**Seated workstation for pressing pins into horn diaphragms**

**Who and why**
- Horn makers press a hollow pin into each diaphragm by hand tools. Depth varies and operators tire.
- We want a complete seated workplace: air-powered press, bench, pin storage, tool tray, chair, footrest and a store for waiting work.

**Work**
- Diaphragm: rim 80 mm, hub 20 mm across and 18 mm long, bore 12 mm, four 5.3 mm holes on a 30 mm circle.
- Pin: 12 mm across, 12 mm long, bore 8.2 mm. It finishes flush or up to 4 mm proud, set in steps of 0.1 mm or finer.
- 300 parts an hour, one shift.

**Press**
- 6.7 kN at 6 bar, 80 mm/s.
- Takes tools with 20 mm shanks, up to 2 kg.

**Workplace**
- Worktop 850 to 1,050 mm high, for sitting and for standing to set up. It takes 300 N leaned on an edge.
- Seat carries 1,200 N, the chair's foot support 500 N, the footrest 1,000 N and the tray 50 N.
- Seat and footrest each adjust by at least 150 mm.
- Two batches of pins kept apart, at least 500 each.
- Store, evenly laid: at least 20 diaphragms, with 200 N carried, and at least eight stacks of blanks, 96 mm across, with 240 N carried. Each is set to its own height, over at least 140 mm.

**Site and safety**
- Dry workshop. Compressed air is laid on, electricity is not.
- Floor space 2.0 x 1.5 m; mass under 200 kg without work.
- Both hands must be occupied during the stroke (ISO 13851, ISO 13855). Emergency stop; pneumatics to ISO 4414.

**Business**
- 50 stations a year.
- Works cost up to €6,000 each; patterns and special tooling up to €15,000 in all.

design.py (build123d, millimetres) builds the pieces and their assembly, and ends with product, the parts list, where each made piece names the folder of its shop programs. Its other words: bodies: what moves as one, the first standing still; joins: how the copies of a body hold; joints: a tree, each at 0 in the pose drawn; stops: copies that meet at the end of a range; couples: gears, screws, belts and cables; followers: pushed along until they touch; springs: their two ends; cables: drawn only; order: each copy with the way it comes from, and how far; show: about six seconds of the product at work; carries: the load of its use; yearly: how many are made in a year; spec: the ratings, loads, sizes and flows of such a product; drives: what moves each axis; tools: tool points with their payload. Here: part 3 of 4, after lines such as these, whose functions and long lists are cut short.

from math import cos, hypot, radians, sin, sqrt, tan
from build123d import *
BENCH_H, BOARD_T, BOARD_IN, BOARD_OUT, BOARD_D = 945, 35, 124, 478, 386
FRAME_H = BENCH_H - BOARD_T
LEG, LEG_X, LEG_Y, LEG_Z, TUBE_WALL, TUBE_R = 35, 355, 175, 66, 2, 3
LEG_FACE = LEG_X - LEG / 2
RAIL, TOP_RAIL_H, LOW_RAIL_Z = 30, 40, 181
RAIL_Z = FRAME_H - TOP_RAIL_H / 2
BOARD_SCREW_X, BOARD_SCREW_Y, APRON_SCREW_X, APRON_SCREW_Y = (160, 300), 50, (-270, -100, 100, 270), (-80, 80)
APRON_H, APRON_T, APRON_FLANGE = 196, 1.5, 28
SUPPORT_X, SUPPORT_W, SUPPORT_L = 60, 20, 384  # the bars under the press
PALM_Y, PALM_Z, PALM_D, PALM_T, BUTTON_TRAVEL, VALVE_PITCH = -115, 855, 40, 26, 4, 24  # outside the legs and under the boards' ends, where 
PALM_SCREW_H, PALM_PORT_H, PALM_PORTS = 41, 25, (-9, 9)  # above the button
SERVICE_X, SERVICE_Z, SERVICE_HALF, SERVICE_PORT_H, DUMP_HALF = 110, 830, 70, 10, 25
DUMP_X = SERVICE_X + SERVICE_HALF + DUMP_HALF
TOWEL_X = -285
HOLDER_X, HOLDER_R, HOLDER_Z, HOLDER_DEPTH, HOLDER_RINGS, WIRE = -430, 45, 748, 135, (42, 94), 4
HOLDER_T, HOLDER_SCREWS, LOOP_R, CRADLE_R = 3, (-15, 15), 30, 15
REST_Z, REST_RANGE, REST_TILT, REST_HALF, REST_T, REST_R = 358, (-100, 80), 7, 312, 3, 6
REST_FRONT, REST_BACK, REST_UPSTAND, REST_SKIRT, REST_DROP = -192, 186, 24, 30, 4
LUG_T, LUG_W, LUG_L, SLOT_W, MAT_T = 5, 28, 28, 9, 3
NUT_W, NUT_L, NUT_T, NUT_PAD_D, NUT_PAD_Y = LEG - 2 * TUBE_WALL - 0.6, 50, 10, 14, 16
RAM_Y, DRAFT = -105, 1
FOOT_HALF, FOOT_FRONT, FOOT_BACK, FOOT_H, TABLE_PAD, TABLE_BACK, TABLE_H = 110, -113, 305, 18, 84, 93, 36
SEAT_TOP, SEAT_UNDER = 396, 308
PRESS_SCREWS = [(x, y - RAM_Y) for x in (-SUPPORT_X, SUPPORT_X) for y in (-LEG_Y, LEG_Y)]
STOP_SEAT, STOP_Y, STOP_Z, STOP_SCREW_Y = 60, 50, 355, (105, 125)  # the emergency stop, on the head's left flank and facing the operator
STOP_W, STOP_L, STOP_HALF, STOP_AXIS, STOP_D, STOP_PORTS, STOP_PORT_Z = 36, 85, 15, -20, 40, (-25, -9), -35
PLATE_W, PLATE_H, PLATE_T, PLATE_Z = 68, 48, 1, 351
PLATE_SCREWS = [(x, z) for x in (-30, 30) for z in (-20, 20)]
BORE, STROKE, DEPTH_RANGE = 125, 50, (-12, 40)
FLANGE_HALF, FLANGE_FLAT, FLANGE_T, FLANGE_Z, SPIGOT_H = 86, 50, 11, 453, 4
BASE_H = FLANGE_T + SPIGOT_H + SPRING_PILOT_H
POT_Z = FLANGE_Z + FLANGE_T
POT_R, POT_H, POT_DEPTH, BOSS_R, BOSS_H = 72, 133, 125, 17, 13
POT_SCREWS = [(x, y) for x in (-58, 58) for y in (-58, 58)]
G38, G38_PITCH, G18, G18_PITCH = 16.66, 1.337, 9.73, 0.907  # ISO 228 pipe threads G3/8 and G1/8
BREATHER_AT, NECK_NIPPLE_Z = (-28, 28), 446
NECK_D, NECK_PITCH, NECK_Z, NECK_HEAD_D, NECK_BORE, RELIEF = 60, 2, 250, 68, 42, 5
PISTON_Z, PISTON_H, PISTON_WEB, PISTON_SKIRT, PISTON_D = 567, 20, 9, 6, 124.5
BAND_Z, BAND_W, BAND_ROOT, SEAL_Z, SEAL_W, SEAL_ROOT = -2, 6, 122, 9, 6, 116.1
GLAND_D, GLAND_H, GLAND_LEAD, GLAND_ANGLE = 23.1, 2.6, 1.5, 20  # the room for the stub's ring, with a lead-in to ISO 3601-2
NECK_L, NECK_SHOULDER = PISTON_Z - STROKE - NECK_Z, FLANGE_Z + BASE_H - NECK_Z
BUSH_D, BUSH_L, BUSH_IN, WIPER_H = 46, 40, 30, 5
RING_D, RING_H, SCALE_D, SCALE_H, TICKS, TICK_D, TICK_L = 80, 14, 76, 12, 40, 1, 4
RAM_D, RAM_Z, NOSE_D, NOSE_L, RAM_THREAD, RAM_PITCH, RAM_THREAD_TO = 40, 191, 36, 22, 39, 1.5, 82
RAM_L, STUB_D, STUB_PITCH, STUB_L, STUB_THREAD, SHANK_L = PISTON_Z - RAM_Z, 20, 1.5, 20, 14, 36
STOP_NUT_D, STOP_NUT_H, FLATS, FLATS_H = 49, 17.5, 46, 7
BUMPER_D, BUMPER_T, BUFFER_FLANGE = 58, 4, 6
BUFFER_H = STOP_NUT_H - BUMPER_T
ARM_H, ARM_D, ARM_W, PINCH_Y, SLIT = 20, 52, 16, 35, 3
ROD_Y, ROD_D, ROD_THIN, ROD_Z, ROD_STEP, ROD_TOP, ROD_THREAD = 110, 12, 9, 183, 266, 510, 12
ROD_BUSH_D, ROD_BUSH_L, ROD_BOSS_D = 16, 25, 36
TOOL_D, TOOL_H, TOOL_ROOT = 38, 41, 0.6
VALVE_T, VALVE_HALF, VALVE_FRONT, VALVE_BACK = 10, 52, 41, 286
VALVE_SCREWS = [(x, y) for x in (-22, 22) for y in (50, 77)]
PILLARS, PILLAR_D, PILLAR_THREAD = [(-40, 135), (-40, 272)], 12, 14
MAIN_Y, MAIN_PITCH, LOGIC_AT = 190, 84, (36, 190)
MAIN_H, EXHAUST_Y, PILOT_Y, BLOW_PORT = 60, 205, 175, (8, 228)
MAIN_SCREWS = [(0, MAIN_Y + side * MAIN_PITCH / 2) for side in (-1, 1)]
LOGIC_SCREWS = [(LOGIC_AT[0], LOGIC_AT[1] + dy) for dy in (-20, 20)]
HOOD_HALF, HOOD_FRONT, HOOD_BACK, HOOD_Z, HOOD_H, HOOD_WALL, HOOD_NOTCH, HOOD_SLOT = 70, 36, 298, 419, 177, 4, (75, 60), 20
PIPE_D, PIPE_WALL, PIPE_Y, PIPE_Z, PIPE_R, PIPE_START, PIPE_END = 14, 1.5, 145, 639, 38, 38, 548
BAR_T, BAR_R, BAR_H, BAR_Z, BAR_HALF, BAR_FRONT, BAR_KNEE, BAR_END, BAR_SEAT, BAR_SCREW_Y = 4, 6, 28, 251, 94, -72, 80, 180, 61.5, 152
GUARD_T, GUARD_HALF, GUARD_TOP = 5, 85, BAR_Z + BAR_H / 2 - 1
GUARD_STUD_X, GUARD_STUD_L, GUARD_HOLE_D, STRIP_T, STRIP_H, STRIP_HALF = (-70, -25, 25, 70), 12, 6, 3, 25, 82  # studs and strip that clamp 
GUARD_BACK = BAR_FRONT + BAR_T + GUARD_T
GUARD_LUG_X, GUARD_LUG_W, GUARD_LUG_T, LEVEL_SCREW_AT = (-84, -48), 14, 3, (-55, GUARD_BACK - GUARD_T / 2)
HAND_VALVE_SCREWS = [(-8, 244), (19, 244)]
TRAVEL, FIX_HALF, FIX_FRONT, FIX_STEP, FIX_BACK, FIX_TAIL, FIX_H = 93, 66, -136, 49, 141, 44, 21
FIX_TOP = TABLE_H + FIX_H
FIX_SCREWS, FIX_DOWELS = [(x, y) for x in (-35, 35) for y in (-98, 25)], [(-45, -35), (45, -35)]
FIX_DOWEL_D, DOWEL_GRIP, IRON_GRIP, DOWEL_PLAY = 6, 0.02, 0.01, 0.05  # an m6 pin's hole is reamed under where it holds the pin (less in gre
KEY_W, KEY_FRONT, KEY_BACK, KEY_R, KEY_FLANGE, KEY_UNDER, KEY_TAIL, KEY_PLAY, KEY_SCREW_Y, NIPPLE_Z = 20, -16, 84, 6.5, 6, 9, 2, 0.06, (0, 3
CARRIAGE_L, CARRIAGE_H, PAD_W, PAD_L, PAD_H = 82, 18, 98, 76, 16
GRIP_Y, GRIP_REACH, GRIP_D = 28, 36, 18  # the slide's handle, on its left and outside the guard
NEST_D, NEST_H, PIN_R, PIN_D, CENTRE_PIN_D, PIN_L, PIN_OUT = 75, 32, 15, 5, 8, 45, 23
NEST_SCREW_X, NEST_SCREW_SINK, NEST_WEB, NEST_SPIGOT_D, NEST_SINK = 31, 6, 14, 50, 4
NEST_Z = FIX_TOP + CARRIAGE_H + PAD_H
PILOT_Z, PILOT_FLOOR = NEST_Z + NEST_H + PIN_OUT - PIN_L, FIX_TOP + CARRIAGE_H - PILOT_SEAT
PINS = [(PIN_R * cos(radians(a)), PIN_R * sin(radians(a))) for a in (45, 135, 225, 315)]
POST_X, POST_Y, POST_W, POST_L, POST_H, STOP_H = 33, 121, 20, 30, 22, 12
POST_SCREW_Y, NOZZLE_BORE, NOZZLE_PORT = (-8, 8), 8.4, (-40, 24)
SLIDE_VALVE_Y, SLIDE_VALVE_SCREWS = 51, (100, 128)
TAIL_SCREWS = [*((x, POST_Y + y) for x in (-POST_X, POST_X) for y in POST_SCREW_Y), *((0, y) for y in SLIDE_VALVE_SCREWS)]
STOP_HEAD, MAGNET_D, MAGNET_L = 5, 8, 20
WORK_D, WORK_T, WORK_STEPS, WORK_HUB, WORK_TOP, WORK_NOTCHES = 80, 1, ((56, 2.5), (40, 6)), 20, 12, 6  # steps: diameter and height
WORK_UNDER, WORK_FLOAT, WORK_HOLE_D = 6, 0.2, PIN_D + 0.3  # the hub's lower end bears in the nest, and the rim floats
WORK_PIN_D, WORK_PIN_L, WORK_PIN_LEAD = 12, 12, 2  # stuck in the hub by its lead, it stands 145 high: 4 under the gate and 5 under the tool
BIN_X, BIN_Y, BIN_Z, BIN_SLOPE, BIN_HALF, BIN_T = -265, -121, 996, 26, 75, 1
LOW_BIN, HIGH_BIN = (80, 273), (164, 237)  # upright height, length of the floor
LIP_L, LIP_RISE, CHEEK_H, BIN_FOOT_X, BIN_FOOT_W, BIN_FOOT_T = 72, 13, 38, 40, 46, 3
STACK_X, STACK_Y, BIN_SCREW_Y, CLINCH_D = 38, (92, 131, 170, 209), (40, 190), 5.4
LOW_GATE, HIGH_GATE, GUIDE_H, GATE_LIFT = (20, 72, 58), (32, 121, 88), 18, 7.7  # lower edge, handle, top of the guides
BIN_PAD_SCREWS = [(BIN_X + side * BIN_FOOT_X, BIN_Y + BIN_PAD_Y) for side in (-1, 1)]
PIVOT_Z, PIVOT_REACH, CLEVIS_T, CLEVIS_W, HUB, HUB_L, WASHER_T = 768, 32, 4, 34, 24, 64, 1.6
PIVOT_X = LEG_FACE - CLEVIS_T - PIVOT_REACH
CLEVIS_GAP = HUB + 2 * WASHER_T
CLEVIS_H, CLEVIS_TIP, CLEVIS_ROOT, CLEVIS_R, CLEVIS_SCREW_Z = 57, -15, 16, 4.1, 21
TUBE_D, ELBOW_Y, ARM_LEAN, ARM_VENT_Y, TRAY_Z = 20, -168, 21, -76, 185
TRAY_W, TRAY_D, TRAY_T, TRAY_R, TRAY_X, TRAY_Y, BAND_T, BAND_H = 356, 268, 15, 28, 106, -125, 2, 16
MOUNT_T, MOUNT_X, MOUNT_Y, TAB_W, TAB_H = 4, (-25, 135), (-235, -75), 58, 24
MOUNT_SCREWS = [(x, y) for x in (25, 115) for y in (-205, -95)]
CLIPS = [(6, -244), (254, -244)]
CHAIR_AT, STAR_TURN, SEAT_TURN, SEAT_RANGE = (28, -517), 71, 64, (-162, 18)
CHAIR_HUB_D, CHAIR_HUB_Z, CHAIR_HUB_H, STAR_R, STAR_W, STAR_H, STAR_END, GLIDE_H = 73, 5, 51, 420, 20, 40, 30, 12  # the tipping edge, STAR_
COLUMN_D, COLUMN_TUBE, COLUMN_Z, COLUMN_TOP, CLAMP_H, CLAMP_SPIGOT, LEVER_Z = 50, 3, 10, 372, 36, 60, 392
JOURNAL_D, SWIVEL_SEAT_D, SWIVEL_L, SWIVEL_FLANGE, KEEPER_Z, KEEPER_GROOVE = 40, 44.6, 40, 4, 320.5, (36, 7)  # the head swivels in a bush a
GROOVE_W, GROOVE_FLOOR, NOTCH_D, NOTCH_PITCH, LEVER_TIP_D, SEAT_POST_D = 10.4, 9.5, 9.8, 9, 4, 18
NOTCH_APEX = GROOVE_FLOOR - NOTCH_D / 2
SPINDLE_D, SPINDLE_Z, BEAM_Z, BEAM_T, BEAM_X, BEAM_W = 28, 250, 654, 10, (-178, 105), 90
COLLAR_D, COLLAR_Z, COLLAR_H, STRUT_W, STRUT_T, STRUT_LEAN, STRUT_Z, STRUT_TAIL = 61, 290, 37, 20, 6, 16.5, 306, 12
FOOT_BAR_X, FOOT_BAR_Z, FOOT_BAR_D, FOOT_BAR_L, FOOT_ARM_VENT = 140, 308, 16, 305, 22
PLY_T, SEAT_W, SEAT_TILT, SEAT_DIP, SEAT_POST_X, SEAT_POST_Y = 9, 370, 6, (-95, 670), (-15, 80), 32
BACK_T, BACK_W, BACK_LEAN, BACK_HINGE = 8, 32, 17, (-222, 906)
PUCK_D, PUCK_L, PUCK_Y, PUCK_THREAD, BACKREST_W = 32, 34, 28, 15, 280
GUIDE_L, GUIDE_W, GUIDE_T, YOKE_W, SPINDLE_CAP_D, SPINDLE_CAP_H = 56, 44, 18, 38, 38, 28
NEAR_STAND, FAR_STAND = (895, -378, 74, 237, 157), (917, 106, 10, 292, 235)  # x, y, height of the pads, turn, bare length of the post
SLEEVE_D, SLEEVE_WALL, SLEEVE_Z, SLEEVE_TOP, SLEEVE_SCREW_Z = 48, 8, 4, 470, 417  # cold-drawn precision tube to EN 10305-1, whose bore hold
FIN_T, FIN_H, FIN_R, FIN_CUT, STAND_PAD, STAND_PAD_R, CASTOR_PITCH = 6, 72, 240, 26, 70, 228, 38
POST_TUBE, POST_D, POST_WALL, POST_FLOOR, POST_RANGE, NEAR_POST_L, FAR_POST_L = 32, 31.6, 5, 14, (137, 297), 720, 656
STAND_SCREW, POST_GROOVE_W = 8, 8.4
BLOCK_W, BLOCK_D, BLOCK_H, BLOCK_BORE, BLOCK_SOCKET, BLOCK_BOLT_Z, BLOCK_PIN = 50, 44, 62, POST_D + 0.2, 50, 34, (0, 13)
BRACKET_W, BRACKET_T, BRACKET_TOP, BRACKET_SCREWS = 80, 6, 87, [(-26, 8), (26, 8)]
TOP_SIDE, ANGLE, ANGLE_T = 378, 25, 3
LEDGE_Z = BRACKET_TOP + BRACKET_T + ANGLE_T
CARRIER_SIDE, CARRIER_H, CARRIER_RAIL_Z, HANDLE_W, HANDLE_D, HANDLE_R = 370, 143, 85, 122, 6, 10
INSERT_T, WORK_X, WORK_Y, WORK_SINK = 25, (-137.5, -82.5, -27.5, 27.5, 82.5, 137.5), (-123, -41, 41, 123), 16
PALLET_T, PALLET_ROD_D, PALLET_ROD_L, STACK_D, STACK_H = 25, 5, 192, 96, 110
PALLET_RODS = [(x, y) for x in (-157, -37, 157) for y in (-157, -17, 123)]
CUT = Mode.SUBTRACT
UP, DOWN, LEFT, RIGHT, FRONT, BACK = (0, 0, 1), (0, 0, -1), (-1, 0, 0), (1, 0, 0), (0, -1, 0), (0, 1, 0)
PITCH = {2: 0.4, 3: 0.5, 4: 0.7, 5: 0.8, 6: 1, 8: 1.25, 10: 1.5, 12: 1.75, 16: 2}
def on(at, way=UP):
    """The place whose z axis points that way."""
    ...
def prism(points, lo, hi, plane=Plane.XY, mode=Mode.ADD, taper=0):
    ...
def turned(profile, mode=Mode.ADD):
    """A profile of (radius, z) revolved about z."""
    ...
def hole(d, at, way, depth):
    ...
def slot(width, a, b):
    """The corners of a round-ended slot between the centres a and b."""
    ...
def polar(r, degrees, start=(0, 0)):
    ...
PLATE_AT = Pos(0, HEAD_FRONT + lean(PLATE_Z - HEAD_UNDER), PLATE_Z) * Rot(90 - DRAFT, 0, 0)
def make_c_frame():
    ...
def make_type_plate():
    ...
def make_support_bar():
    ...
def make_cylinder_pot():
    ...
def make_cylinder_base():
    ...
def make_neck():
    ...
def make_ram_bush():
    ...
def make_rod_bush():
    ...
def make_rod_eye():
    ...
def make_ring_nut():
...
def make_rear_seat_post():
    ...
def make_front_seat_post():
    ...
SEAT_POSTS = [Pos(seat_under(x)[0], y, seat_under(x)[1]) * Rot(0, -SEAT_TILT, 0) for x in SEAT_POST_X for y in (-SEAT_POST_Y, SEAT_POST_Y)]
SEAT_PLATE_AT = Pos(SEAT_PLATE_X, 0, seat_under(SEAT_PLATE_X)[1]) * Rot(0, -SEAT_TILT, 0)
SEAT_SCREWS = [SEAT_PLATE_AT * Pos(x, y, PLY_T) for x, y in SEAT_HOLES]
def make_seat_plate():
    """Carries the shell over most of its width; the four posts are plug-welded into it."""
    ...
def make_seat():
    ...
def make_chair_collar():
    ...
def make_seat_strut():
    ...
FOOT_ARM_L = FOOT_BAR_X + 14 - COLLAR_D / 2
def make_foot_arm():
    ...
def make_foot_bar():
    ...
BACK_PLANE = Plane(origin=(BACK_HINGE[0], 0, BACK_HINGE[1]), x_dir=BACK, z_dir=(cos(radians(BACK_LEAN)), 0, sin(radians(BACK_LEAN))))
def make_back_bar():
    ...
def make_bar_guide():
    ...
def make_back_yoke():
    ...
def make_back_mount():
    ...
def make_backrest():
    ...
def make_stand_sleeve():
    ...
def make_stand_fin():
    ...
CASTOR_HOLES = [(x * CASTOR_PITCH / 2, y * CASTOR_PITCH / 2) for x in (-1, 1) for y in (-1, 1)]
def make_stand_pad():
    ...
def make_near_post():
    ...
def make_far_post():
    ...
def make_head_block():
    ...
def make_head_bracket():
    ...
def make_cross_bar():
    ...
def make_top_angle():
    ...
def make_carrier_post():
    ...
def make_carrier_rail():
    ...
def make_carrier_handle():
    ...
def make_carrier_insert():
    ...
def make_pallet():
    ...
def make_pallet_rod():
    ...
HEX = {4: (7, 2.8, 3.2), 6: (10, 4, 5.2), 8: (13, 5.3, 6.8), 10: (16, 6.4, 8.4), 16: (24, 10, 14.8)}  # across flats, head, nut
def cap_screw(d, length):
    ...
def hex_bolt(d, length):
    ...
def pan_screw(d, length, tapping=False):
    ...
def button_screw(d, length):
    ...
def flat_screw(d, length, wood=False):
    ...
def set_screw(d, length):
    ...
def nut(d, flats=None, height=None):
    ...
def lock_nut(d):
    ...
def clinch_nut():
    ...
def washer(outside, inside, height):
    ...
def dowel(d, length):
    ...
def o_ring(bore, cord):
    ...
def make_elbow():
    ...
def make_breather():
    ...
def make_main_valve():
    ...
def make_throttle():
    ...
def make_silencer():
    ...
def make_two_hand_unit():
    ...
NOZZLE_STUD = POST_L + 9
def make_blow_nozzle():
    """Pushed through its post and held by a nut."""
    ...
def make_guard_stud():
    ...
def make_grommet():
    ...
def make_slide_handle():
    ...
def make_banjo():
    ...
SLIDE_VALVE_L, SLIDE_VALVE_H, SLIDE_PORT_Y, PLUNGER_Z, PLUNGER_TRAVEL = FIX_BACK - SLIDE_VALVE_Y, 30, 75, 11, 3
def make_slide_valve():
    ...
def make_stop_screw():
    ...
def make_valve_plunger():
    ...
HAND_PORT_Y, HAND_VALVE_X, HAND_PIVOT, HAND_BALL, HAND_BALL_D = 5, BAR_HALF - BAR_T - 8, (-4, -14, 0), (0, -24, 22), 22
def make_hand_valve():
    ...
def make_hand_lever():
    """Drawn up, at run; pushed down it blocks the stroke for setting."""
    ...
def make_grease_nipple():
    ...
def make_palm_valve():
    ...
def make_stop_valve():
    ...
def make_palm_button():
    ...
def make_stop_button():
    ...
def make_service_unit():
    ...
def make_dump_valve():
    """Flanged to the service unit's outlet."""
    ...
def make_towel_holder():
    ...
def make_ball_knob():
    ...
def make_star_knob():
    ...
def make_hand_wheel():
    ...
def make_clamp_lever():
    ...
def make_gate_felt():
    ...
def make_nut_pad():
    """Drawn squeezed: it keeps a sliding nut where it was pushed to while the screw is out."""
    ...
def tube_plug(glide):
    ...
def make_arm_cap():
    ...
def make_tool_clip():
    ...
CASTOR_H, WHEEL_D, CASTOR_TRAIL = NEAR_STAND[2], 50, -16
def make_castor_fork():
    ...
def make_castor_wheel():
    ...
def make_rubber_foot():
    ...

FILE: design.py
def make_diaphragm():
    r, hub, bore, ((outer, low), (inner, high)) = WORK_D / 2, WORK_HUB / 2, WORK_PIN_D / 2, WORK_STEPS
    with BuildPart() as p:
        turned([(bore, -WORK_UNDER), (hub, -WORK_UNDER, 1), (hub, 0), (r, 0), (r, WORK_T), (outer / 2, WORK_T), (outer / 2 - 2, low, 2), (inner / 2, low), (inner / 2, high, 2),
                (hub, high), (hub, WORK_TOP, 1.5), (bore, WORK_TOP)])
        for x, y in PINS:
            hole(WORK_HOLE_D, (x, y, 0), UP, high)
        for k in range(WORK_NOTCHES):
            prism(slot(3.5, polar(r - 4, 360 * k / WORK_NOTCHES), polar(r + 2, 360 * k / WORK_NOTCHES)), 0, WORK_T, mode=CUT)
    return p.part


def make_work_pin():
    r, bore, half = WORK_PIN_D / 2 + 0.01, CENTRE_PIN_D / 2 + 0.1, WORK_PIN_L / 2
    with BuildPart() as p:  # a lead at each end
        turned([(bore, -half), (r - 0.3, -half), (r, WORK_PIN_LEAD - half), (r, half - WORK_PIN_LEAD), (r - 0.3, half), (bore, half)])
    return p.part


def make_blank_stack():
    """Raw blanks in store: the diaphragms are drawn and trimmed from them elsewhere, and they don't go in this press."""
    with BuildPart() as p:
        rim = [(STACK_D / 2 - k % 2, k * STACK_H / 22) for k in range(23)]
        turned([(2.75, 0), *rim, (2.75, STACK_H)])
    return p.part


# ---------------------------------------------------------------- places
SIDES = (-1, 1)
PRESS = Pos(0, RAM_Y, BENCH_H)
SLIDE = PRESS * Pos(0, -TRAVEL, 0)
REST = Pos(0, 0, REST_Z - REST_DROP) * Rot(REST_TILT, 0, 0)
LOW, HIGH = Pos(BIN_X, BIN_Y, BIN_Z), Pos(BIN_X, BIN_Y, BIN_Z + LOW_BIN[0])
SLOPE = Rot(BIN_SLOPE, 0, 0)
TRAY = Pos(PIVOT_X, -LEG_Y, PIVOT_Z)
HOLDER = Pos(HOLDER_X, -LEG_Y, HOLDER_Z)
STAR, CHAIR = Pos(*CHAIR_AT, 0) * Rot(0, 0, STAR_TURN), Pos(*CHAIR_AT, 0) * Rot(0, 0, SEAT_TURN)
BACK_AT = CHAIR * Location(BACK_PLANE)
BASES = [Pos(x, y, z) * Rot(0, 0, turn) for x, y, z, turn, bare in (NEAR_STAND, FAR_STAND)]
HEADS = [Pos(x, y, z + SLEEVE_TOP + bare) for x, y, z, turn, bare in (NEAR_STAND, FAR_STAND)]
CARRIER, PALLET = (head * Pos(0, 0, LEDGE_Z) for head in HEADS)
QUARTERS, THIRDS = [Rot(0, 0, a) for a in (0, 90, 180, 270)], [Rot(0, 0, a) for a in (0, 120, 240)]
CORNERS = [(x, y) for x in SIDES for y in SIDES]
PADS = [base * third * Pos(STAND_PAD_R, 0, 0) for base in BASES for third in THIRDS]
WORK_PLACES = [(x, y) for x in WORK_X[:-1] for y in WORK_Y] + [(WORK_X[-1], WORK_Y[1])]
BACKREST = CHAIR * Pos(BACK_HINGE[0], 0, BACK_HINGE[1]) * Rot(0, -BACK_LEAN, 0) * Pos(BACK_T / 2 + PUCK_L + PLY_T / 2, 0, 0)
GUIDE, YOKE = CHAIR * Pos(BEAM_X[0] + GUIDE_L / 2, 0, BEAM_Z) * Rot(0, 0, 90), BACK_AT * Pos(0, 0, BACK_T / 2)
PALMS = [Location(Plane((side * (LEG_X + RAIL / 2), PALM_Y, PALM_Z), (0, side, 0), (side, 0, 0))) for side in SIDES]
STOP = PRESS * Pos(-STOP_SEAT, STOP_Y, STOP_Z)

HAND = PRESS * Pos(HAND_VALVE_X, 0, BAR_Z)
NUTS = [Location(Plane((x * (LEG_FACE + TUBE_WALL + NUT_T / 2), y * LEG_Y, REST_Z), (0, x, 0), (x, 0, 0))) for x, y in CORNERS]
GATE_GUIDES = [place * Pos(side * BIN_HALF, 0, gate[2] - GUIDE_H / 2) * Rot(0, 90 - 90 * side, 0) for place, gate in ((LOW, LOW_GATE), (HIGH, HIGH_GATE)) for side in SIDES]
LIP_HALF = (180 - BIN_SLOPE - LIP_RISE) / 2  # loose pins lie in the hollow between a bin's floor and its lip
LOOSE_PINS = [place * SLOPE * on((x, *polar((WORK_PIN_D + BIN_T + 0.02) / 2 / sin(radians(LIP_HALF)), LIP_HALF, (0, BIN_T / 2))), RIGHT) for place in (LOW, HIGH) for x in (-30, 0, 30)]
SERVICE, DUMP = (Pos(x, LEG_Y + RAIL / 2, RAIL_Z + 5) for x in (SERVICE_X, DUMP_X))
TOWEL = on((TOWEL_X, -LEG_Y - RAIL / 2, RAIL_Z), FRONT)
RAIL_UNDER = FRAME_H - TOP_RAIL_H
BANJOS = [PRESS * Pos(0, SLIDE_VALVE_Y + SLIDE_PORT_Y, FIX_TOP + SLIDE_VALVE_H) * Rot(0, 0, 180), PRESS * Pos(HAND_VALVE_X, HAND_PORT_Y, BAR_Z + BAR_H / 2),
          PRESS * Pos(HAND_VALVE_X, HAND_PORT_Y, BAR_Z - BAR_H / 2) * Rot(180, 0, 0)]

# Fasteners: what is bought, and where each copy sits, its head along z.
SCREWS = {
    "Levelling foot": ("ISO4017 M16x80", [on((x * LEG_X, y * LEG_Y, HEX[16][1]), DOWN) for x, y in CORNERS]),
    "Foot nut": ("ISO4032 M16", [on((x * LEG_X, y * LEG_Y, LEG_Z), DOWN) for x, y in CORNERS]),
    "Board screw": ("TAPPING 4.8x25", [on((side * x, y * LEG_Y, FRAME_H - TUBE_WALL), DOWN) for side, y in CORNERS for x in BOARD_SCREW_X]
                    + [on((x * LEG_X, y * BOARD_SCREW_Y, FRAME_H - TUBE_WALL), DOWN) for x, y in CORNERS]),
    "Apron screw": ("TAPPING 4.2x13", [on((x, y, RAIL_UNDER - APRON_T), DOWN) for x, y in [*((x, LEG_Y) for x in APRON_SCREW_X), *((side * LEG_X, y) for side in SIDES for y in APRON_SCREW_Y)]]),
    "Footrest screw": ("ISO4017 M8x40", [on((side * REST_HALF, LEG_Y, REST_Z), (-side, 0, 0)) for side in SIDES]),
    "Valve fixing": ("TAPPING 4.2x32", [place * Pos(side * VALVE_PITCH / 2, PALM_SCREW_H, PALM_T) for place in PALMS for side in SIDES]),
    "Stop valve screw": ("ISO4762 M6x50", [STOP * on((-STOP_W, y - STOP_Y, 0), LEFT) for y in STOP_SCREW_Y]),
    "Fitting screw": ("TAPPING 4.2x13", [*(place * on((side * VALVE_PITCH / 2, 4, 0), BACK) for place in (SERVICE, DUMP) for side in SIDES), TOWEL * Pos(0, 0, 4),
                                         *(on((-LEG_X - LEG / 2 - HOLDER_T, -LEG_Y, HOLDER_Z + z), LEFT) for z in HOLDER_SCREWS)]),
    "Press screw": ("ISO4762 M10x50", [PRESS * on((x, y, -BOARD_T - TUBE_WALL), DOWN) for x, y in PRESS_SCREWS]),
    "Plate screw": ("ISO7045 M2x5", [PRESS * PLATE_AT * Pos(x, y, PLATE_T) for x, y in PLATE_SCREWS]),
    "Pot screw": ("ISO4762 M8x25", [PRESS * Pos(x, y, POT_Z + FLANGE_T) for x, y in POT_SCREWS]),
    "Piston nut": ("ISO4035 M20x1.5", [PRESS * Pos(0, 0, PISTON_Z + PISTON_WEB)]),  # set with locking compound, as the cylinder base is on the neck
    "Pinch screw": ("ISO4762 M6x16", [PRESS * on((ARM_W / 2, PINCH_Y, RAM_Z + ARM_H / 2), RIGHT)]),
    "Tool screw": ("ISO4026 M6x16", [PRESS * on((0, -25, RAM_Z + ARM_H / 2), FRONT)]),
    "Rod nut": ("ISO7040 M6", [PRESS * on((0, ROD_Y, RAM_Z), DOWN)]),
    "Valve plate screw": ("ISO4762 M6x20", [PRESS * on((x, y, FLANGE_Z - VALVE_T), DOWN) for x, y in VALVE_SCREWS]),
    "Valve screw": ("ISO4762 M6x20", [PRESS * on((x, y, FLANGE_Z - VALVE_T), DOWN) for x, y in PILLARS + MAIN_SCREWS + LOGIC_SCREWS]),
    "Hood screw": ("ISO7380 M6x16", [PRESS * Pos(x, y, HOOD_Z + HOOD_H) for x, y in PILLARS]),
    "Bar screw": ("ISO4762 M8x16", [PRESS * on((side * (BAR_SEAT + BAR_T), BAR_SCREW_Y, BAR_Z), (side, 0, 0)) for side in SIDES]),
    "Guard nut": ("ISO4032 M4", [PRESS * on((x, GUARD_BACK + STRIP_T, BAR_Z), BACK) for x in GUARD_STUD_X]),
    "Level screw": ("ISO7045 M3x12", [PRESS * Pos(*LEVEL_SCREW_AT, GUARD_TOP + 12)]),
    "Hand valve screw": ("ISO7045 M4x8", [PRESS * on((BAR_HALF, y, z), RIGHT) for y, z in HAND_VALVE_SCREWS]),
    "Fixture screw": ("ISO4762 M8x35", [PRESS * on((x, y, 9), DOWN) for x, y in FIX_SCREWS]),
    "Post screw": ("ISO4762 M6x20", [PRESS * on((x, y, TABLE_H + 7), DOWN) for x, y in TAIL_SCREWS]),
    "Key screw": ("ISO4762 M6x20", [SLIDE * on((0, y, TABLE_H + 8), DOWN) for y in KEY_SCREW_Y]),
    "Nest screw": ("ISO4762 M5x50", [SLIDE * Pos(side * NEST_SCREW_X, 0, NEST_Z + NEST_H - NEST_SCREW_SINK) for side in SIDES]),
    "Nozzle nut": ("ISO4032 M8", [PRESS * on((-POST_X, POST_Y + POST_L / 2, FIX_TOP + STOP_H), BACK)]),
    "Stop nut": ("ISO4032 M8", [PRESS * on((POST_X, POST_Y - POST_L / 2, FIX_TOP + STOP_H), FRONT)]),
    "Bin screw": ("ISO7045 M4x6", [*(LOW * SLOPE * on((side * BIN_FOOT_X, y, -BIN_FOOT_T), DOWN) for side in SIDES for y in BIN_SCREW_Y),
                                      *(HIGH * SLOPE * Pos(side * STACK_X, STACK_Y[2], BIN_T) for side in SIDES)]),
    "Bin nut": ("CLINCH M4", [*(LOW * SLOPE * Pos(side * BIN_FOOT_X, y, BIN_T) for side in SIDES for y in BIN_SCREW_Y),
                              *(HIGH * SLOPE * on((side * STACK_X, STACK_Y[2], -BIN_T), DOWN) for side in SIDES)]),
    "Bin stop": ("ISO7045 M5x6", [LOW * SLOPE * Pos(side * BIN_FOOT_X, -45, 0) for side in SIDES]),
    "Bin foot screw": ("TAPPING 4.2x25", [Pos(x, y, BENCH_H + BIN_FOOT_T) for x, y in BIN_PAD_SCREWS]),
    "Clevis screw": ("ISO4762 M8x12", [on((LEG_FACE + TUBE_WALL, -LEG_Y, PIVOT_Z + side * CLEVIS_SCREW_Z), RIGHT) for side in SIDES]),
    "Pivot bolt": ("ISO4017 M8x45", [TRAY * on((0, 0, -CLEVIS_GAP / 2 - CLEVIS_T), DOWN)]),
    "Pivot nut": ("ISO7040 M8", [TRAY * Pos(0, 0, CLEVIS_GAP / 2 + CLEVIS_T)]),
    "Tray screw": ("WOOD 4x16", [*(TRAY * on((x, y, TRAY_Z - MOUNT_T), DOWN) for x, y in MOUNT_SCREWS), *(TRAY * on((x, y, TRAY_Z - 5), DOWN) for x, y in CLIPS)]),
    "Shell screw": ("ISO10642 M6x16", [*(CHAIR * place for place in SEAT_SCREWS), *(BACKREST * on((PLY_T / 2, y, 0), RIGHT) for y in (-PUCK_Y, PUCK_Y))]),
    "Yoke screw": ("ISO4762 M6x25", [YOKE * on((x, 0, 6 - GUIDE_T), DOWN) for x in (-PUCK_Y, PUCK_Y)]),
    "Keeper screw": ("ISO4026 M6x6", [CHAIR * on((0.2 - COLUMN_D / 2, 0, KEEPER_Z), LEFT)]),  # set flush, with locking compound
    "Stand screw": (f"ISO4017 M{STAND_SCREW}x20", [base * on((POST_FLOOR + 20, 0, SLEEVE_SCREW_Z), RIGHT) for base in BASES]),
    "Head bolt": ("ISO4017 M10x60", [head * on((0, -BLOCK_D / 2 - BRACKET_T, BLOCK_BOLT_Z), FRONT) for head in HEADS]),
    "Head nut": ("ISO4032 M10", [head * on((0, BLOCK_D / 2, BLOCK_BOLT_Z), BACK) for head in HEADS]),
    "Top screw": ("ISO4017 M8x20", [head * Pos(x, y, BRACKET_TOP + BRACKET_T) for head in HEADS for x, y in BRACKET_SCREWS]),
    "Top nut": ("ISO4032 M8", [head * on((x, y, BRACKET_TOP - BRACKET_T), DOWN) for head in HEADS for x, y in BRACKET_SCREWS]),
    "Castor screw": ("ISO7380 M6x8", [pad * on((x, y, -2), DOWN) for pad in PADS[:3] for x, y in CASTOR_HOLES]),
}


def fasteners(name):
    bought, places = SCREWS[name]
    kind, size = bought.split()
    sizes = [float(n) for n in size.lstrip("M").split("x")]
    part = {"ISO4762": cap_screw, "ISO4017": hex_bolt, "ISO7045": pan_screw, "ISO7380": button_screw, "ISO10642": flat_screw, "ISO4026": set_screw, "ISO4032": nut,
            "ISO4035": lambda d, pitch: nut(d, 30, 10), "ISO7040": lock_nut, "CLINCH": lambda d: clinch_nut(),
            "TAPPING": lambda d, length: pan_screw(d, length, True), "WOOD": lambda d, length: flat_screw(d, length, True)}[kind](*sizes)
    return copies(part, places)


def copies(part, places):
    return [place * part for place in places]


if __name__ == "__main__":
    assembly = Compound(children=[
        *copies(make_leg(), [Pos(-LEG_X, LEG_Y, LEG_Z) * Rot(0, 0, 180), Pos(LEG_X, LEG_Y, LEG_Z)]),  # Leg
        Pos(LEG_X, -LEG_Y, LEG_Z) * make_tray_leg(),  # Tray leg-1
        Pos(-LEG_X, -LEG_Y, LEG_Z) * Rot(0, 0, 180) * make_holder_leg(),  # Holder leg-1
        *copies(make_foot_plug(), [Pos(x * LEG_X, y * LEG_Y, LEG_Z) for x, y in CORNERS]),  # Foot plug
        Pos(0, -LEG_Y, RAIL_Z) * make_front_rail(),  # Front rail-1
        Pos(0, LEG_Y, RAIL_Z) * make_back_rail(),  # Back rail-1
        *copies(make_side_rail(), [Pos(side * LEG_X, 0, RAIL_Z) * Rot(0, 0, 90) for side in SIDES]),  # Side rail
        *copies(make_long_low_rail(), [Pos(0, side * LEG_Y, LOW_RAIL_Z) for side in SIDES]),  # Long low rail
        *copies(make_short_low_rail(), [Pos(side * LEG_X, 0, LOW_RAIL_Z) * Rot(0, 0, 90) for side in SIDES]),  # Short low rail
        Pos(0, 0, FRAME_H) * make_left_board(),  # Left board-1
        Pos(0, 0, FRAME_H) * make_right_board(),  # Right board-1
        *copies(make_side_apron(), [Pos(side * LEG_X, 0, RAIL_UNDER) * Rot(0, 0, -90 * side) for side in SIDES]),  # Side apron
        Pos(0, LEG_Y, RAIL_UNDER) * make_back_apron(),  # Back apron-1
        *copies(make_palm_valve(), PALMS),  # Palm valve
        *copies(make_palm_button(), [place * Pos(0, 0, PALM_T) for place in PALMS]),  # Palm button
        *copies(make_grommet(), [place * on((x, PALM_PORT_H, -RAIL), DOWN) for place in PALMS for x in PALM_PORTS]),  # Grommet
        STOP * make_stop_valve(),  # Stop valve-1
        STOP * on((STOP_AXIS, 0, 0), FRONT) * make_stop_button(),  # Stop button-1
        SERVICE * make_service_unit(),  # Service unit-1
        DUMP * make_dump_valve(),  # Dump valve-1
        TOWEL * make_towel_holder(),  # Towel holder-1
        HOLDER * Pos(HOLDER_BACK + WIRE / 2, 0, 0) * Rot(0, 0, 90) * Rot(90, 0, 0) * make_holder_plate(),  # Holder plate-1
        HOLDER * make_holder_loop(),  # Holder loop-1
        HOLDER * make_holder_cradle(),  # Holder cradle-1
        *copies(make_holder_ring(), [HOLDER * Pos(0, 0, -z) for z in HOLDER_RINGS]),  # Holder ring
        REST * make_footrest_pan(),  # Footrest pan-1
        REST * make_footrest_mat(),  # Footrest mat-1
        *copies(make_footrest_lug(), [Location(Plane((x * REST_HALF, y * LEG_Y, REST_Z), (0, x * y, 0), (x, 0, 0))) for x, y in CORNERS]),  # Footrest lug
        *copies(make_footrest_spacer(), [on((x * (REST_HALF + LUG_T), y * LEG_Y, REST_Z), (x, 0, 0)) for x, y in CORNERS]),  # Footrest spacer
        *copies(make_sliding_nut(), NUTS),  # Sliding nut
        *copies(make_nut_pad(), NUTS),  # Nut pad
        *copies(make_ball_knob(), [on((side * REST_HALF, -LEG_Y, REST_Z), (-side, 0, 0)) for side in SIDES]),  # Ball knob
        *copies(make_support_bar(), [Pos(side * SUPPORT_X, 0, FRAME_H) for side in SIDES]),  # Support bar
        PRESS * make_c_frame(),  # C-frame-1
        PRESS * PLATE_AT * make_type_plate(),  # Type plate-1
        PRESS * Pos(0, ROD_Y, SEAT_TOP - ROD_BUSH_L) * make_rod_bush(),  # Rod bush-1
        PRESS * Pos(0, ROD_Y, FLANGE_Z - ROD_BUSH_L) * make_rod_eye(),  # Rod eye-1
        PRESS * Pos(0, 0, NECK_Z) * make_neck(),  # Neck-1
        *copies(make_ram_bush(), [PRESS * Pos(0, 0, NECK_Z + z) for z in (BUSH_IN + WIPER_H, NECK_L - BUSH_L)]),  # Ram bush
        PRESS * Pos(0, 0, NECK_Z + BUSH_IN) * washer(BUSH_D, RAM_D, WIPER_H),  # Wiper-1
        PRESS * Pos(0, 0, SEAT_TOP + SCALE_H) * Rot(180, 0, 0) * make_scale_ring(),  # Scale ring-1
        *copies(make_ring_nut(), [PRESS * Pos(0, 0, z) for z in (SEAT_TOP + SCALE_H, SEAT_UNDER - RING_H)]),  # Ring nut
        PRESS * Pos(0, 0, FLANGE_Z) * make_cylinder_base(),  # Cylinder base-1
        PRESS * on((*BREATHER_AT, FLANGE_Z), DOWN) * make_breather(),  # Breather-1
        PRESS * Pos(0, 0, POT_Z) * make_cylinder_pot(),  # Cylinder pot-1
        PRESS * Pos(0, 0, POT_Z + SPIGOT_H) * make_return_spring(),  # Return spring-1
        PRESS * Pos(0, 0, PISTON_Z) * make_piston(),  # Piston-1
        PRESS * Pos(0, 0, PISTON_Z + SEAL_Z + SEAL_W / 2) * o_ring(116, 5),  # Piston seal-1
        PRESS * Pos(0, 0, PISTON_Z + BAND_Z + 0.1) * washer(BORE - 0.05, BAND_ROOT, BAND_W - 0.2),  # Guide band-1
        PRESS * Pos(0, 0, PISTON_Z + GLAND_H / 2) * o_ring(STUB_D, 2),  # Stub seal-1
        PRESS * Pos(0, 0, NECK_Z - BUMPER_T) * washer(BUMPER_D, BUSH_D, BUMPER_T),  # Bumper-1
        PRESS * Pos(0, 0, RAM_Z) * make_ram(),  # Ram-1
        PRESS * Pos(0, 0, NECK_Z - 2 * STOP_NUT_H) * make_stroke_nut(),  # Stroke nut-1
        PRESS * Pos(0, 0, NECK_Z - BUMPER_T) * Rot(180, 0, 0) * make_buffer_nut(),  # Buffer nut-1
        PRESS * Pos(0, 0, RAM_Z) * make_ram_arm(),  # Ram arm-1
        PRESS * Pos(0, ROD_Y, ROD_Z) * make_guide_rod(),  # Guide rod-1
        PRESS * Pos(0, 0, RAM_Z - TOOL_H) * make_tool(),  # Tool-1
        PRESS * Pos(0, 0, FLANGE_Z - VALVE_T) * make_valve_plate(),  # Valve plate-1
        *copies(make_hood_pillar(), [PRESS * Pos(x, y, FLANGE_Z) for x, y in PILLARS]),  # Hood pillar
        PRESS * Pos(0, MAIN_Y, FLANGE_Z) * make_main_valve(),  # Main valve-1
        PRESS * Pos(0, PIPE_Y, FLANGE_Z + MAIN_H) * make_throttle(),  # Throttle-1
        PRESS * Pos(0, EXHAUST_Y, FLANGE_Z + MAIN_H) * make_silencer(),  # Silencer-1
        PRESS * Pos(*LOGIC_AT, FLANGE_Z) * make_two_hand_unit(),  # Two-hand unit-1
        PRESS * Pos(0, 0, HOOD_Z) * make_hood(),  # Hood-1
        PRESS * Pos(0, 0, POT_Z + POT_H + BOSS_H) * make_elbow(),  # Elbow-1
        PRESS * make_feed_pipe(),  # Feed pipe-1
        PRESS * Pos(0, 0, BAR_Z) * make_guard_bar(),  # Guard bar-1
        *copies(make_guard_stud(), [PRESS * on((x, BAR_FRONT + BAR_T, BAR_Z), BACK) for x in GUARD_STUD_X]),  # Guard stud
        PRESS * Pos(0, GUARD_BACK, 0) * make_guard(),  # Guard-1
        PRESS * Pos(0, GUARD_BACK, BAR_Z) * make_guard_strip(),  # Guard strip-1
        PRESS * Pos(0, 0, BAR_Z + BAR_H / 2) * make_guard_lug(),  # Guard lug-1
        HAND * make_hand_valve(),  # Hand valve-1
        HAND * Pos(*HAND_PIVOT) * make_hand_lever(),  # Hand lever-1
        *copies(make_banjo(), BANJOS),  # Banjo
        PRESS * Pos(0, 0, TABLE_H) * make_fixture_base(),  # Fixture base-1
        *copies(dowel(FIX_DOWEL_D, 32), [PRESS * Pos(x, y, TABLE_H - 16) for x, y in FIX_DOWELS]),  # Fixture dowel
        *copies(make_grease_nipple(), [PRESS * on((0, FIX_FRONT, TABLE_H + NIPPLE_Z), FRONT), PRESS * on((-NECK_D / 2, 0, NECK_NIPPLE_Z), LEFT)]),  # Grease nipple
        PRESS * Pos(POST_X, POST_Y, FIX_TOP) * make_stop_post(),  # Stop post-1
        PRESS * Pos(-POST_X, POST_Y, FIX_TOP) * make_nozzle_post(),  # Nozzle post-1
        PRESS * on((POST_X, CARRIAGE_L / 2 + STOP_HEAD, FIX_TOP + STOP_H), FRONT) * make_stop_screw(),  # Stop screw-1
        PRESS * Pos(-POST_X, POST_Y - POST_L / 2, FIX_TOP + STOP_H) * make_blow_nozzle(),  # Blow nozzle-1
        PRESS * Pos(0, SLIDE_VALVE_Y, FIX_TOP) * make_slide_valve(),  # Slide valve-1
        PRESS * Pos(0, CARRIAGE_L / 2 - PLUNGER_TRAVEL, FIX_TOP + PLUNGER_Z) * make_valve_plunger(),  # Valve plunger-1
        SLIDE * Pos(0, 0, TABLE_H) * make_slide_key(),  # Slide key-1
        SLIDE * Pos(0, 0, FIX_TOP) * make_carriage(),  # Carriage-1
        SLIDE * on((1 - FIX_HALF, GRIP_Y, FIX_TOP + CARRIAGE_H / 2), LEFT) * make_slide_handle(),  # Slide handle-1
        SLIDE * on((POST_X, CARRIAGE_L / 2 - 0.1, FIX_TOP + STOP_H), FRONT) * dowel(MAGNET_D, MAGNET_L),  # Slide magnet-1
        SLIDE * Pos(0, 0, FIX_TOP + CARRIAGE_H) * make_nest_plate(),  # Nest plate-1
        SLIDE * Pos(0, 0, NEST_Z) * make_nest(),  # Nest-1
        SLIDE * Pos(0, 0, PILOT_Z) * make_pilot_plate(),  # Pilot plate-1
        SLIDE * Pos(0, 0, PILOT_FLOOR) * make_pilot_spring(),  # Pilot spring-1
        *copies(dowel(PIN_D, PIN_L), [SLIDE * Pos(x, y, PILOT_Z) for x, y in PINS]),  # Nest pin
        SLIDE * Pos(0, 0, PILOT_Z) * dowel(CENTRE_PIN_D, PIN_L),  # Centre pin-1
        *copies(make_bin_foot(), [LOW * Pos(side * BIN_FOOT_X, 0, 0) for side in SIDES]),  # Bin foot
        LOW * SLOPE * make_low_bin(),  # Low bin-1
        LOW * SLOPE * make_low_bin_cover(),  # Low bin cover-1
        LOW * make_low_gate(),  # Low gate-1
        HIGH * SLOPE * make_high_bin(),  # High bin-1
        HIGH * SLOPE * make_high_bin_cover(),  # High bin cover-1
        HIGH * make_high_gate(),  # High gate-1
        *copies(make_gate_guide(), GATE_GUIDES),  # Gate guide
        *copies(make_gate_felt(), GATE_GUIDES),  # Gate felt
        *copies(make_work_pin(), LOOSE_PINS),  # Work pin
        TRAY * Rot(90, 0, 0) * make_tray_clevis(),  # Tray clevis-1
        *copies(washer(16, 8.4, WASHER_T), [TRAY * Pos(0, 0, z) for z in (-CLEVIS_GAP / 2, HUB / 2)]),  # Friction washer
        TRAY * make_tray_hub(),  # Tray hub-1
        TRAY * Pos(0, 0, 0.25 - HUB / 2) * make_pivot_bush(),  # Pivot bush-1
        TRAY * Pos(0, -HUB_L / 2, 0) * Rot(90, 0, 0) * make_tray_arm(),  # Tray arm-1
        TRAY * Pos(0, ELBOW_Y, 0) * Rot(-ARM_LEAN, 0, 0) * make_tray_riser(),  # Tray riser-1
        TRAY * Pos(0, 0, TRAY_Z) * make_tray_mount(),  # Tray mount-1
        TRAY * Pos(TRAY_X, TRAY_Y, TRAY_Z) * make_tray_board(),  # Tray board-1
        TRAY * Pos(TRAY_X, TRAY_Y, TRAY_Z) * make_tray_band(),  # Tray band-1
        *copies(make_tool_clip(), [TRAY * Pos(x, y, TRAY_Z) for x, y in CLIPS]),  # Tool clip
        STAR * Pos(0, 0, CHAIR_HUB_Z) * make_chair_hub(),  # Chair hub-1
        *copies(make_star_arm(), [STAR * quarter * Pos(CHAIR_HUB_D / 2, 0, GLIDE_H + STAR_END_H / 2) for quarter in QUARTERS]),  # Star arm
        *copies(make_star_end(), [STAR * quarter * Pos(STAR_R, 0, GLIDE_H) for quarter in QUARTERS]),  # Star end
        *copies(tube_plug(False), [STAR * quarter * Pos(STAR_R, 0, GLIDE_H + STAR_END_H) for quarter in QUARTERS]),  # Tube cap
        *copies(tube_plug(True), [STAR * quarter * Pos(STAR_R, 0, GLIDE_H) * Rot(180, 0, 0) for quarter in QUARTERS]),  # Glide
        CHAIR * Pos(0, 0, COLUMN_Z) * make_chair_column(),  # Chair column-1
        CHAIR * Pos(0, 0, COLUMN_TOP) * Rot(180, 0, 0) * make_swivel_bush(),  # Swivel bush-1
        CHAIR * Pos(0, 0, COLUMN_TOP) * make_column_head(),  # Column head-1
        CHAIR * Pos(NOTCH_APEX + LEVER_TIP_D / 2, 0, LEVER_Z) * make_clamp_lever(),  # Clamp lever-1

        CHAIR * Pos(0, 0, SPINDLE_Z) * make_spindle(),  # Spindle-1
        CHAIR * Pos(0, 0, BEAM_Z - SPINDLE_CAP_H) * make_spindle_cap(),  # Spindle cap-1
        CHAIR * Pos(0, 0, BEAM_Z) * make_seat_beam(),  # Seat beam-1
        *copies(make_rear_seat_post(), [CHAIR * place for place in SEAT_POSTS[:2]]),  # Rear seat post
        *copies(make_front_seat_post(), [CHAIR * place for place in SEAT_POSTS[2:]]),  # Front seat post
        CHAIR * SEAT_PLATE_AT * make_seat_plate(),  # Seat plate-1
        CHAIR * make_seat(),  # Seat-1
        CHAIR * Pos(0, 0, COLLAR_Z) * make_chair_collar(),  # Chair collar-1
        *copies(make_seat_strut(), [CHAIR * Pos(0, side * (COLLAR_D + STRUT_T) / 2, STRUT_Z) * Rot(0, -STRUT_LEAN, 0) for side in SIDES]),  # Seat strut
        CHAIR * Pos(COLLAR_D / 2, 0, FOOT_BAR_Z) * make_foot_arm(),  # Foot arm-1
        CHAIR * Pos(FOOT_BAR_X, 0, FOOT_BAR_Z) * Rot(90, 0, 0) * make_foot_bar(),  # Foot bar-1
        CHAIR * Pos(COLLAR_D / 2 + FOOT_ARM_L, 0, FOOT_BAR_Z) * make_arm_cap(),  # Arm cap-1
        CHAIR * make_back_bar(),  # Back bar-1
        GUIDE * make_bar_guide(),  # Bar guide-1
        GUIDE * on((0, 0, -BACK_T), DOWN) * make_hand_wheel(),  # Hand wheel-1
        YOKE * make_back_yoke(),  # Back yoke-1
        YOKE * on((0, 0, -BACK_T), DOWN) * make_star_knob(),  # Star knob-1
        *copies(make_back_mount(), [YOKE * Pos(x, 0, 0) for x in (-PUCK_Y, PUCK_Y)]),  # Back mount
        BACKREST * make_backrest(),  # Backrest-1
        *copies(make_stand_sleeve(), BASES),  # Stand sleeve
        *copies(make_stand_fin(), [base * third * Pos(0, 0, FIN_T) for base in BASES for third in THIRDS]),  # Stand fin
        *copies(make_stand_pad(), PADS),  # Stand pad
        *copies(make_castor_fork(), PADS[:3]),  # Castor fork
        *copies(make_castor_wheel(), [pad * Pos(CASTOR_TRAIL, 0, WHEEL_D / 2 - CASTOR_H) * Rot(90, 0, 0) for pad in PADS[:3]]),  # Castor wheel
        *copies(make_rubber_foot(), PADS[3:]),  # Rubber foot
        HEADS[0] * Rot(0, 0, NEAR_STAND[3]) * make_near_post(),  # Near post-1
        HEADS[1] * Rot(0, 0, FAR_STAND[3]) * make_far_post(),  # Far post-1
        *copies(make_head_block(), HEADS),  # Head block
        *copies(make_head_bracket(), HEADS),  # Head bracket
        *copies(dowel(5, 10), [head * on((BLOCK_PIN[0], -BLOCK_D / 2 - BRACKET_T + 1, BLOCK_PIN[1]), BACK) for head in HEADS]),  # Head pin
        *copies(make_cross_bar(), [head * Pos(0, 0, BRACKET_TOP) for head in HEADS]),  # Cross bar
        *copies(make_top_angle(), [head * quarter * Pos(0, -TOP_SIDE / 2, LEDGE_Z - ANGLE_T) for head in HEADS for quarter in QUARTERS]),  # Top angle
        *copies(make_carrier_post(), [CARRIER * quarter * Pos(-CARRIER_SIDE / 2, -CARRIER_SIDE / 2, 0) for quarter in QUARTERS]),  # Carrier post
        *copies(make_carrier_rail(), [CARRIER * quarter * Pos(0, -CARRIER_SIDE / 2, CARRIER_RAIL_Z) for quarter in QUARTERS]),  # Carrier rail
        *copies(make_carrier_handle(), [CARRIER * half * Pos(0, -(CARRIER_SIDE + HANDLE_D) / 2, CARRIER_RAIL_Z + 9) for half in QUARTERS[::2]]),  # Carrier handle
        CARRIER * Pos(0, 0, CARRIER_RAIL_Z + ANGLE_T) * make_carrier_insert(),  # Carrier insert-1
        *copies(make_diaphragm(), [CARRIER * on((x - WORK_STEPS[0][1], y, CARRIER_RAIL_Z + ANGLE_T + INSERT_T - WORK_SINK + WORK_HUB / 2), RIGHT) for x, y in WORK_PLACES]),  # Diaphragm
        PALLET * make_pallet(),  # Pallet-1
        *copies(make_pallet_rod(), [PALLET * Pos(x, y, 0) for x, y in PALLET_RODS]),  # Pallet rod
        *copies(make_blank_stack(), [PALLET * Pos(x, y, PALLET_T) for x, y in PALLET_RODS]),  # Blank stack
        *fasteners("Levelling foot"),  # Levelling foot
        *fasteners("Foot nut"),  # Foot nut
        *fasteners("Board screw"),  # Board screw
        *fasteners("Apron screw"),  # Apron screw
        *fasteners("Footrest screw"),  # Footrest screw
        *fasteners("Valve fixing"),  # Valve fixing
        *fasteners("Stop valve screw"),  # Stop valve screw
        *fasteners("Fitting screw"),  # Fitting screw
        *fasteners("Press screw"),  # Press screw
        *fasteners("Plate screw"),  # Plate screw
        *fasteners("Pot screw"),  # Pot screw
        *fasteners("Piston nut"),  # Piston nut
        *fasteners("Pinch screw"),  # Pinch screw
        *fasteners("Tool screw"),  # Tool screw
        *fasteners("Rod nut"),  # Rod nut
        *fasteners("Valve plate screw"),  # Valve plate screw
        *fasteners("Valve screw"),  # Valve screw
        *fasteners("Hood screw"),  # Hood screw
        *fasteners("Bar screw"),  # Bar screw
        *fasteners("Guard nut"),  # Guard nut
        *fasteners("Level screw"),  # Level screw
        *fasteners("Hand valve screw"),  # Hand valve screw
        *fasteners("Fixture screw"),  # Fixture screw
        *fasteners("Post screw"),  # Post screw
        *fasteners("Key screw"),  # Key screw
        *fasteners("Nest screw"),  # Nest screw
        *fasteners("Nozzle nut"),  # Nozzle nut
        *fasteners("Stop nut"),  # Stop nut
        *fasteners("Bin screw"),  # Bin screw
        *fasteners("Bin nut"),  # Bin nut
        *fasteners("Bin stop"),  # Bin stop
        *fasteners("Bin foot screw"),  # Bin foot screw
        *fasteners("Clevis screw"),  # Clevis screw
        *fasteners("Pivot bolt"),  # Pivot bolt
        *fasteners("Pivot nut"),  # Pivot nut
        *fasteners("Tray screw"),  # Tray screw
        *fasteners("Shell screw"),  # Shell screw
        *fasteners("Yoke screw"),  # Yoke screw
        *fasteners("Keeper screw"),  # Keeper screw
        *fasteners("Stand screw"),  # Stand screw
        *fasteners("Head bolt"),  # Head bolt
        *fasteners("Head nut"),  # Head nut
        *fasteners("Top screw"),  # Top screw
        *fasteners("Top nut"),  # Top nut
        *fasteners("Castor screw"),  # Castor screw
    ])


# ---------------------------------------------------------------- product
def named(name, *numbers):
    """Copies by name: named("Leg", 2) is Leg-1 and Leg-2; named("Leg", 3, 4) is Leg-3 to Leg-4."""
    first, last = (1, *numbers)[-2:] if numbers else (1, len(SCREWS[name][1]))
    return [f"{name}-{k}" for k in range(first, last + 1)]


def one(*names):
    return [f"{name}-1" for name in names]


def spot(place, *at):
    return [round(v, 3) for v in (place * Pos(*at)).position]


def heading(place, way=UP):
    return [round(v, 6) for v in (place * Pos(*way)).position - place.position]


def put(items, way=UP, travel=60):
    return {"put": [items] if isinstance(items, str) else items, "from": list(way), "travel": travel}


def drive(name, *numbers, then=()):
    """A step for each of these fasteners, along its own axis; then: the rest of its way out."""
    bought, places = SCREWS[name]
    travel = 6 + (20 if bought.startswith(("ISO403", "ISO7040")) else float(bought.rpartition("x")[2]))
    ways = {copy: heading(places[int(copy.rpartition("-")[2]) - 1]) for copy in named(name, *numbers)}
    return [{"put": [copy], "path": [[travel * v for v in way], *then]} if then else put(copy, way, travel) for copy, way in ways.items()]


def group(name, way, travel, *steps):
    return [{"group": name, "steps": list(steps)}, put("@" + name, way, travel)]


def thread(male, d, pitch, start, end):
    return {"male": male, "d": d, "pitch": pitch, "from": list(start), "to": list(end)}


def thread_z(male, d, pitch, z0, z1, x=0, y=0):
    return thread(male, d, pitch, (x, y, z0), (x, y, z1))


def made(material, finish, *names, **more):
    return {name: {"folder": name.lower().replace(" ", "_").replace("-", "_"), "material": material, "finish": finish, **more} for name in names}


def bought(what, finish, material, grams, *threads, **more):
    return {"bought": what, "finish": finish, "material": material, "grams": grams, **({"threads": list(threads)} if threads else {}), **more}


def joined(how, first, *others):
    return [[first, other, how] for other in others]


def pairs(how, firsts, seconds):
    return [[a, b, how] for a, b in zip(firsts, seconds)]


STEEL, SHEET, C45, ALLOY, BRONZE = "mild steel S235", "steel DC01", "steel C45", "aluminium 6061-T6", "phosphor bronze"
STRONG, STRIP, PLY, IRON, CAST_ALLOY, TOOL_STEEL = "structural steel S355", "aluminium 5052-H32", "plywood", "cast iron", "aluminium A356", "tool steel O1"
TOUGH, ACETAL = "alloy steel 42CrMo4", "acetal (POM)"
GREEN, BIN_GREEN, PALE, BLACK, DARK, ZINC = "#93a684 paint", "#8fa373 paint", "#aebb9a paint", "#221d1a paint", "blackened steel", "zinc steel"
PUSH_VALVE, STOP_VALVE = "3/2 palm valve G1/8 with button 40, spring return, 10 bar", "3/2 emergency-stop valve G1/8 with mushroom 40, latching, 10 bar"
HAND_VALVE = "3/2 hand-lever valve G1/8 with ball knob and detent, 10 bar"
PLUNGER_VALVE, CASTOR = "3/2 plunger valve G1/8, spring return, 6 N, 8 bar", "swivel castor 50 with brake, plate 38 x 38, 40 kg"
SCREW_FINISH = {"Pot screw": ZINC, "Shell screw": ZINC, "Levelling foot": DARK, "Foot nut": DARK, "Head bolt": DARK, "Top screw": DARK, "Top nut": DARK}

PIECES = {
    **made(STEEL, BLACK, "Leg", "Tray leg", "Holder leg", "Foot plug", "Front rail", "Back rail", "Side rail", "Long low rail", "Short low rail", "Footrest lug",
           "Footrest spacer", "Tray hub", "Chair hub", "Star arm", "Star end", "Chair column", "Column head", "Spindle cap", "Seat beam", "Rear seat post",
           "Front seat post", "Seat plate", "Bar guide", "Chair collar", "Seat strut", "Foot arm"),
    **made(STEEL, PALE, "Stand sleeve", "Stand fin", "Stand pad", "Head bracket", "Cross bar", "Top angle", "Carrier post", "Carrier rail", "Carrier handle", "Tray clevis", "Tray mount"),
    **made(STEEL, GREEN, "Support bar", "Ram arm"),
    **made(STEEL, GREEN, "Cylinder base", threads=[thread_z(False, NECK_D, NECK_PITCH, 0, BASE_H)]),
    **made(STEEL, ZINC, "Sliding nut", "Hood pillar", "Feed pipe", "Bin foot"),
    **made(STEEL, ZINC, "Pallet rod", threads=[thread_z(True, PALLET_ROD_D, PITCH[PALLET_ROD_D], 0, PALLET_T)]),
    **made(STEEL, DARK, "Valve plate", "Head block", "Near post", "Far post", "Spindle", "Back yoke"),
    **made(STEEL, "#e8e8dc paint", "Holder plate", "Holder loop", "Holder cradle", "Holder ring"),
    **made(TOUGH, "#5c5638 paint", "Back bar"),
    **made(STRONG, DARK, "Foot bar"),
    **made(STRONG, BLACK, "Footrest pan", "Tray arm", "Tray riser"),
    **made(SHEET, BIN_GREEN, "Side apron", "Back apron", "Low bin", "Low bin cover", "Low gate", "High bin", "High bin cover", "High gate", "Gate guide"),
    **made(IRON, GREEN, "C-frame", "Cylinder pot"),
    **made(CAST_ALLOY, GREEN, "Hood"),
    **made(C45, "steel", "Neck", threads=[thread_z(True, NECK_D, NECK_PITCH, 0, NECK_SHOULDER - RELIEF)]),
    **made(C45, DARK, "Ring nut", threads=[thread_z(False, NECK_D, NECK_PITCH, 0, RING_H)]),
    **made(C45, ZINC, "Scale ring", threads=[thread_z(False, NECK_D, NECK_PITCH, 0, SCALE_H)]),
    **made(C45, DARK, "Stroke nut", threads=[thread_z(False, RAM_THREAD, RAM_PITCH, 0, STOP_NUT_H)]),
    **made(C45, DARK, "Buffer nut", threads=[thread_z(False, RAM_THREAD, RAM_PITCH, 0, BUFFER_H)]),
    **made(C45, "steel", "Ram", threads=[thread_z(True, RAM_THREAD, RAM_PITCH, NOSE_L, RAM_THREAD_TO - 4), thread_z(True, STUB_D, STUB_PITCH, RAM_L + STUB_L - STUB_THREAD, RAM_L + STUB_L)]),
    **made(C45, "steel", "Guide rod"),
    **made(C45, DARK, "Fixture base", "Carriage", "Nest plate", "Nozzle post"),
    **made(C45, DARK, "Stop post", threads=[thread(False, 8, 1.25, (0, -POST_L / 2, STOP_H), (0, POST_L / 2, STOP_H)), *(thread_z(False, 6, 1, 0, STOP_H - 4, 0, y) for y in POST_SCREW_Y)]),
    **made(TOOL_STEEL, "steel", "Tool"),
    **made(TOUGH, "steel", "Nest"),
    **made(ACETAL, "black plastic", "Swivel bush"),
    **made(BRONZE, "bronze", "Ram bush", "Rod bush", "Rod eye", "Pivot bush", "Slide key", "Pilot plate"),
    **made(ALLOY, "aluminium", "Piston", "Back mount", "Guard strip"),
    **made(STRIP, "aluminium", "Guard bar", "Guard lug", "Tray band"),
    **made(STRIP, "#24201c paint", "Type plate"),
    **made("spring steel", DARK, "Return spring", "Pilot spring"),
    **made("PC", "clear", "Guard"),
    **made(PLY, "#c4bc90 paint", "Left board", "Right board"),
    **made(PLY, "#e2e8d4 paint", "Tray board"),
    **made(PLY, "maple", "Seat", "Backrest"),
    **made("rubber", "#38302c rubber", "Footrest mat"),
    **made("PP", "#dfe6d8 plastic", "Carrier insert"),
    **made("PP", "#dfe6d8 plastic", "Pallet", threads=[thread_z(False, PALLET_ROD_D, PITCH[PALLET_ROD_D], 0, PALLET_T, *at) for at in PALLET_RODS]),
    **{name: {"bought": what, **({"finish": SCREW_FINISH[name]} if name in SCREW_FINISH else {})} for name, (what, places) in SCREWS.items()},
    "Stop screw": bought("slotted cheese-head screw M8 x 80, threaded to the head", ZINC, "steel", 33, thread_z(True, 8, 1.25, 0, -80)),
    "Palm valve": bought(PUSH_VALVE, "black plastic", "aluminium", 160),
    "Palm button": bought(PUSH_VALVE, "black plastic", "PA6", 10),
    "Stop valve": bought(STOP_VALVE, "yellow plastic", "aluminium", 240),
    "Stop button": bought(STOP_VALVE, "red plastic", "PA6", 20),
    "Service unit": bought("lock-out valve, 40 um filter, regulator, gauge and mist lubricator G3/8, 0.5 to 8 bar", "aluminium", "zinc", 1150),
    "Dump valve": bought("3/2 shut-off and dump valve G3/8 with silencer, air pilot, spring return, 10 bar", "aluminium", "zinc", 420),
    "Main valve": bought("3/2 press safety valve G3/8, two cross-monitored poppets, air pilot, spring return, 10 bar", "#3a3a38 paint", "aluminium", 620,
                         *(thread_z(False, G38, G38_PITCH, MAIN_H, MAIN_H - 12, 0, y - MAIN_Y) for y in (PIPE_Y, EXHAUST_Y)), *(thread_z(False, 6, 1, 0, 12, x, y - MAIN_Y) for x, y in MAIN_SCREWS)),
    "Throttle": bought("one-way flow control G3/8 with union for pipe 14, 10 bar", "brass", "brass", 140, thread_z(True, G38, G38_PITCH, 0, -10)),
    "Silencer": bought("exhaust silencer G3/8", "grey plastic", "PA6", 20, thread_z(True, G38, G38_PITCH, 0, -10)),
    "Two-hand unit": bought("pneumatic two-hand control block, 0.5 s, 3 to 8 bar", "#2c4a7c plastic", "PA6", 200, *(thread_z(False, 6, 1, 0, 12, 0, y - LOGIC_AT[1]) for x, y in LOGIC_SCREWS)),
    "Blow nozzle": bought("blow-off nozzle 2 with side port and stud M8", ZINC, "steel", 40, thread(True, 8, 1.25, (0, 0, 0), (0, NOZZLE_STUD, 0))),
    "Guard stud": bought(f"weld stud ISO 13918 PT M4 x {GUARD_STUD_L}, AlMg3", "aluminium", "aluminium", 0.4, thread_z(True, 4, 0.7, 2, GUARD_STUD_L)),
    "Grommet": bought("push-in grommet for hole 12 in a wall of 2, bore 7", "black rubber", "rubber NBR", 0.5),
    "Slide handle": bought("ball handle 18 with stud M6 x 10", "black plastic", "steel", 20, thread_z(True, 6, 1, 0, -10)),
    "Slide valve": bought(PLUNGER_VALVE, "#26221e paint", "aluminium", 190, thread_z(False, G18, G18_PITCH, SLIDE_VALVE_H, SLIDE_VALVE_H - 8, 0, SLIDE_PORT_Y),
                          *(thread_z(False, 6, 1, 0, 9, 0, y - SLIDE_VALVE_Y) for y in SLIDE_VALVE_SCREWS)),
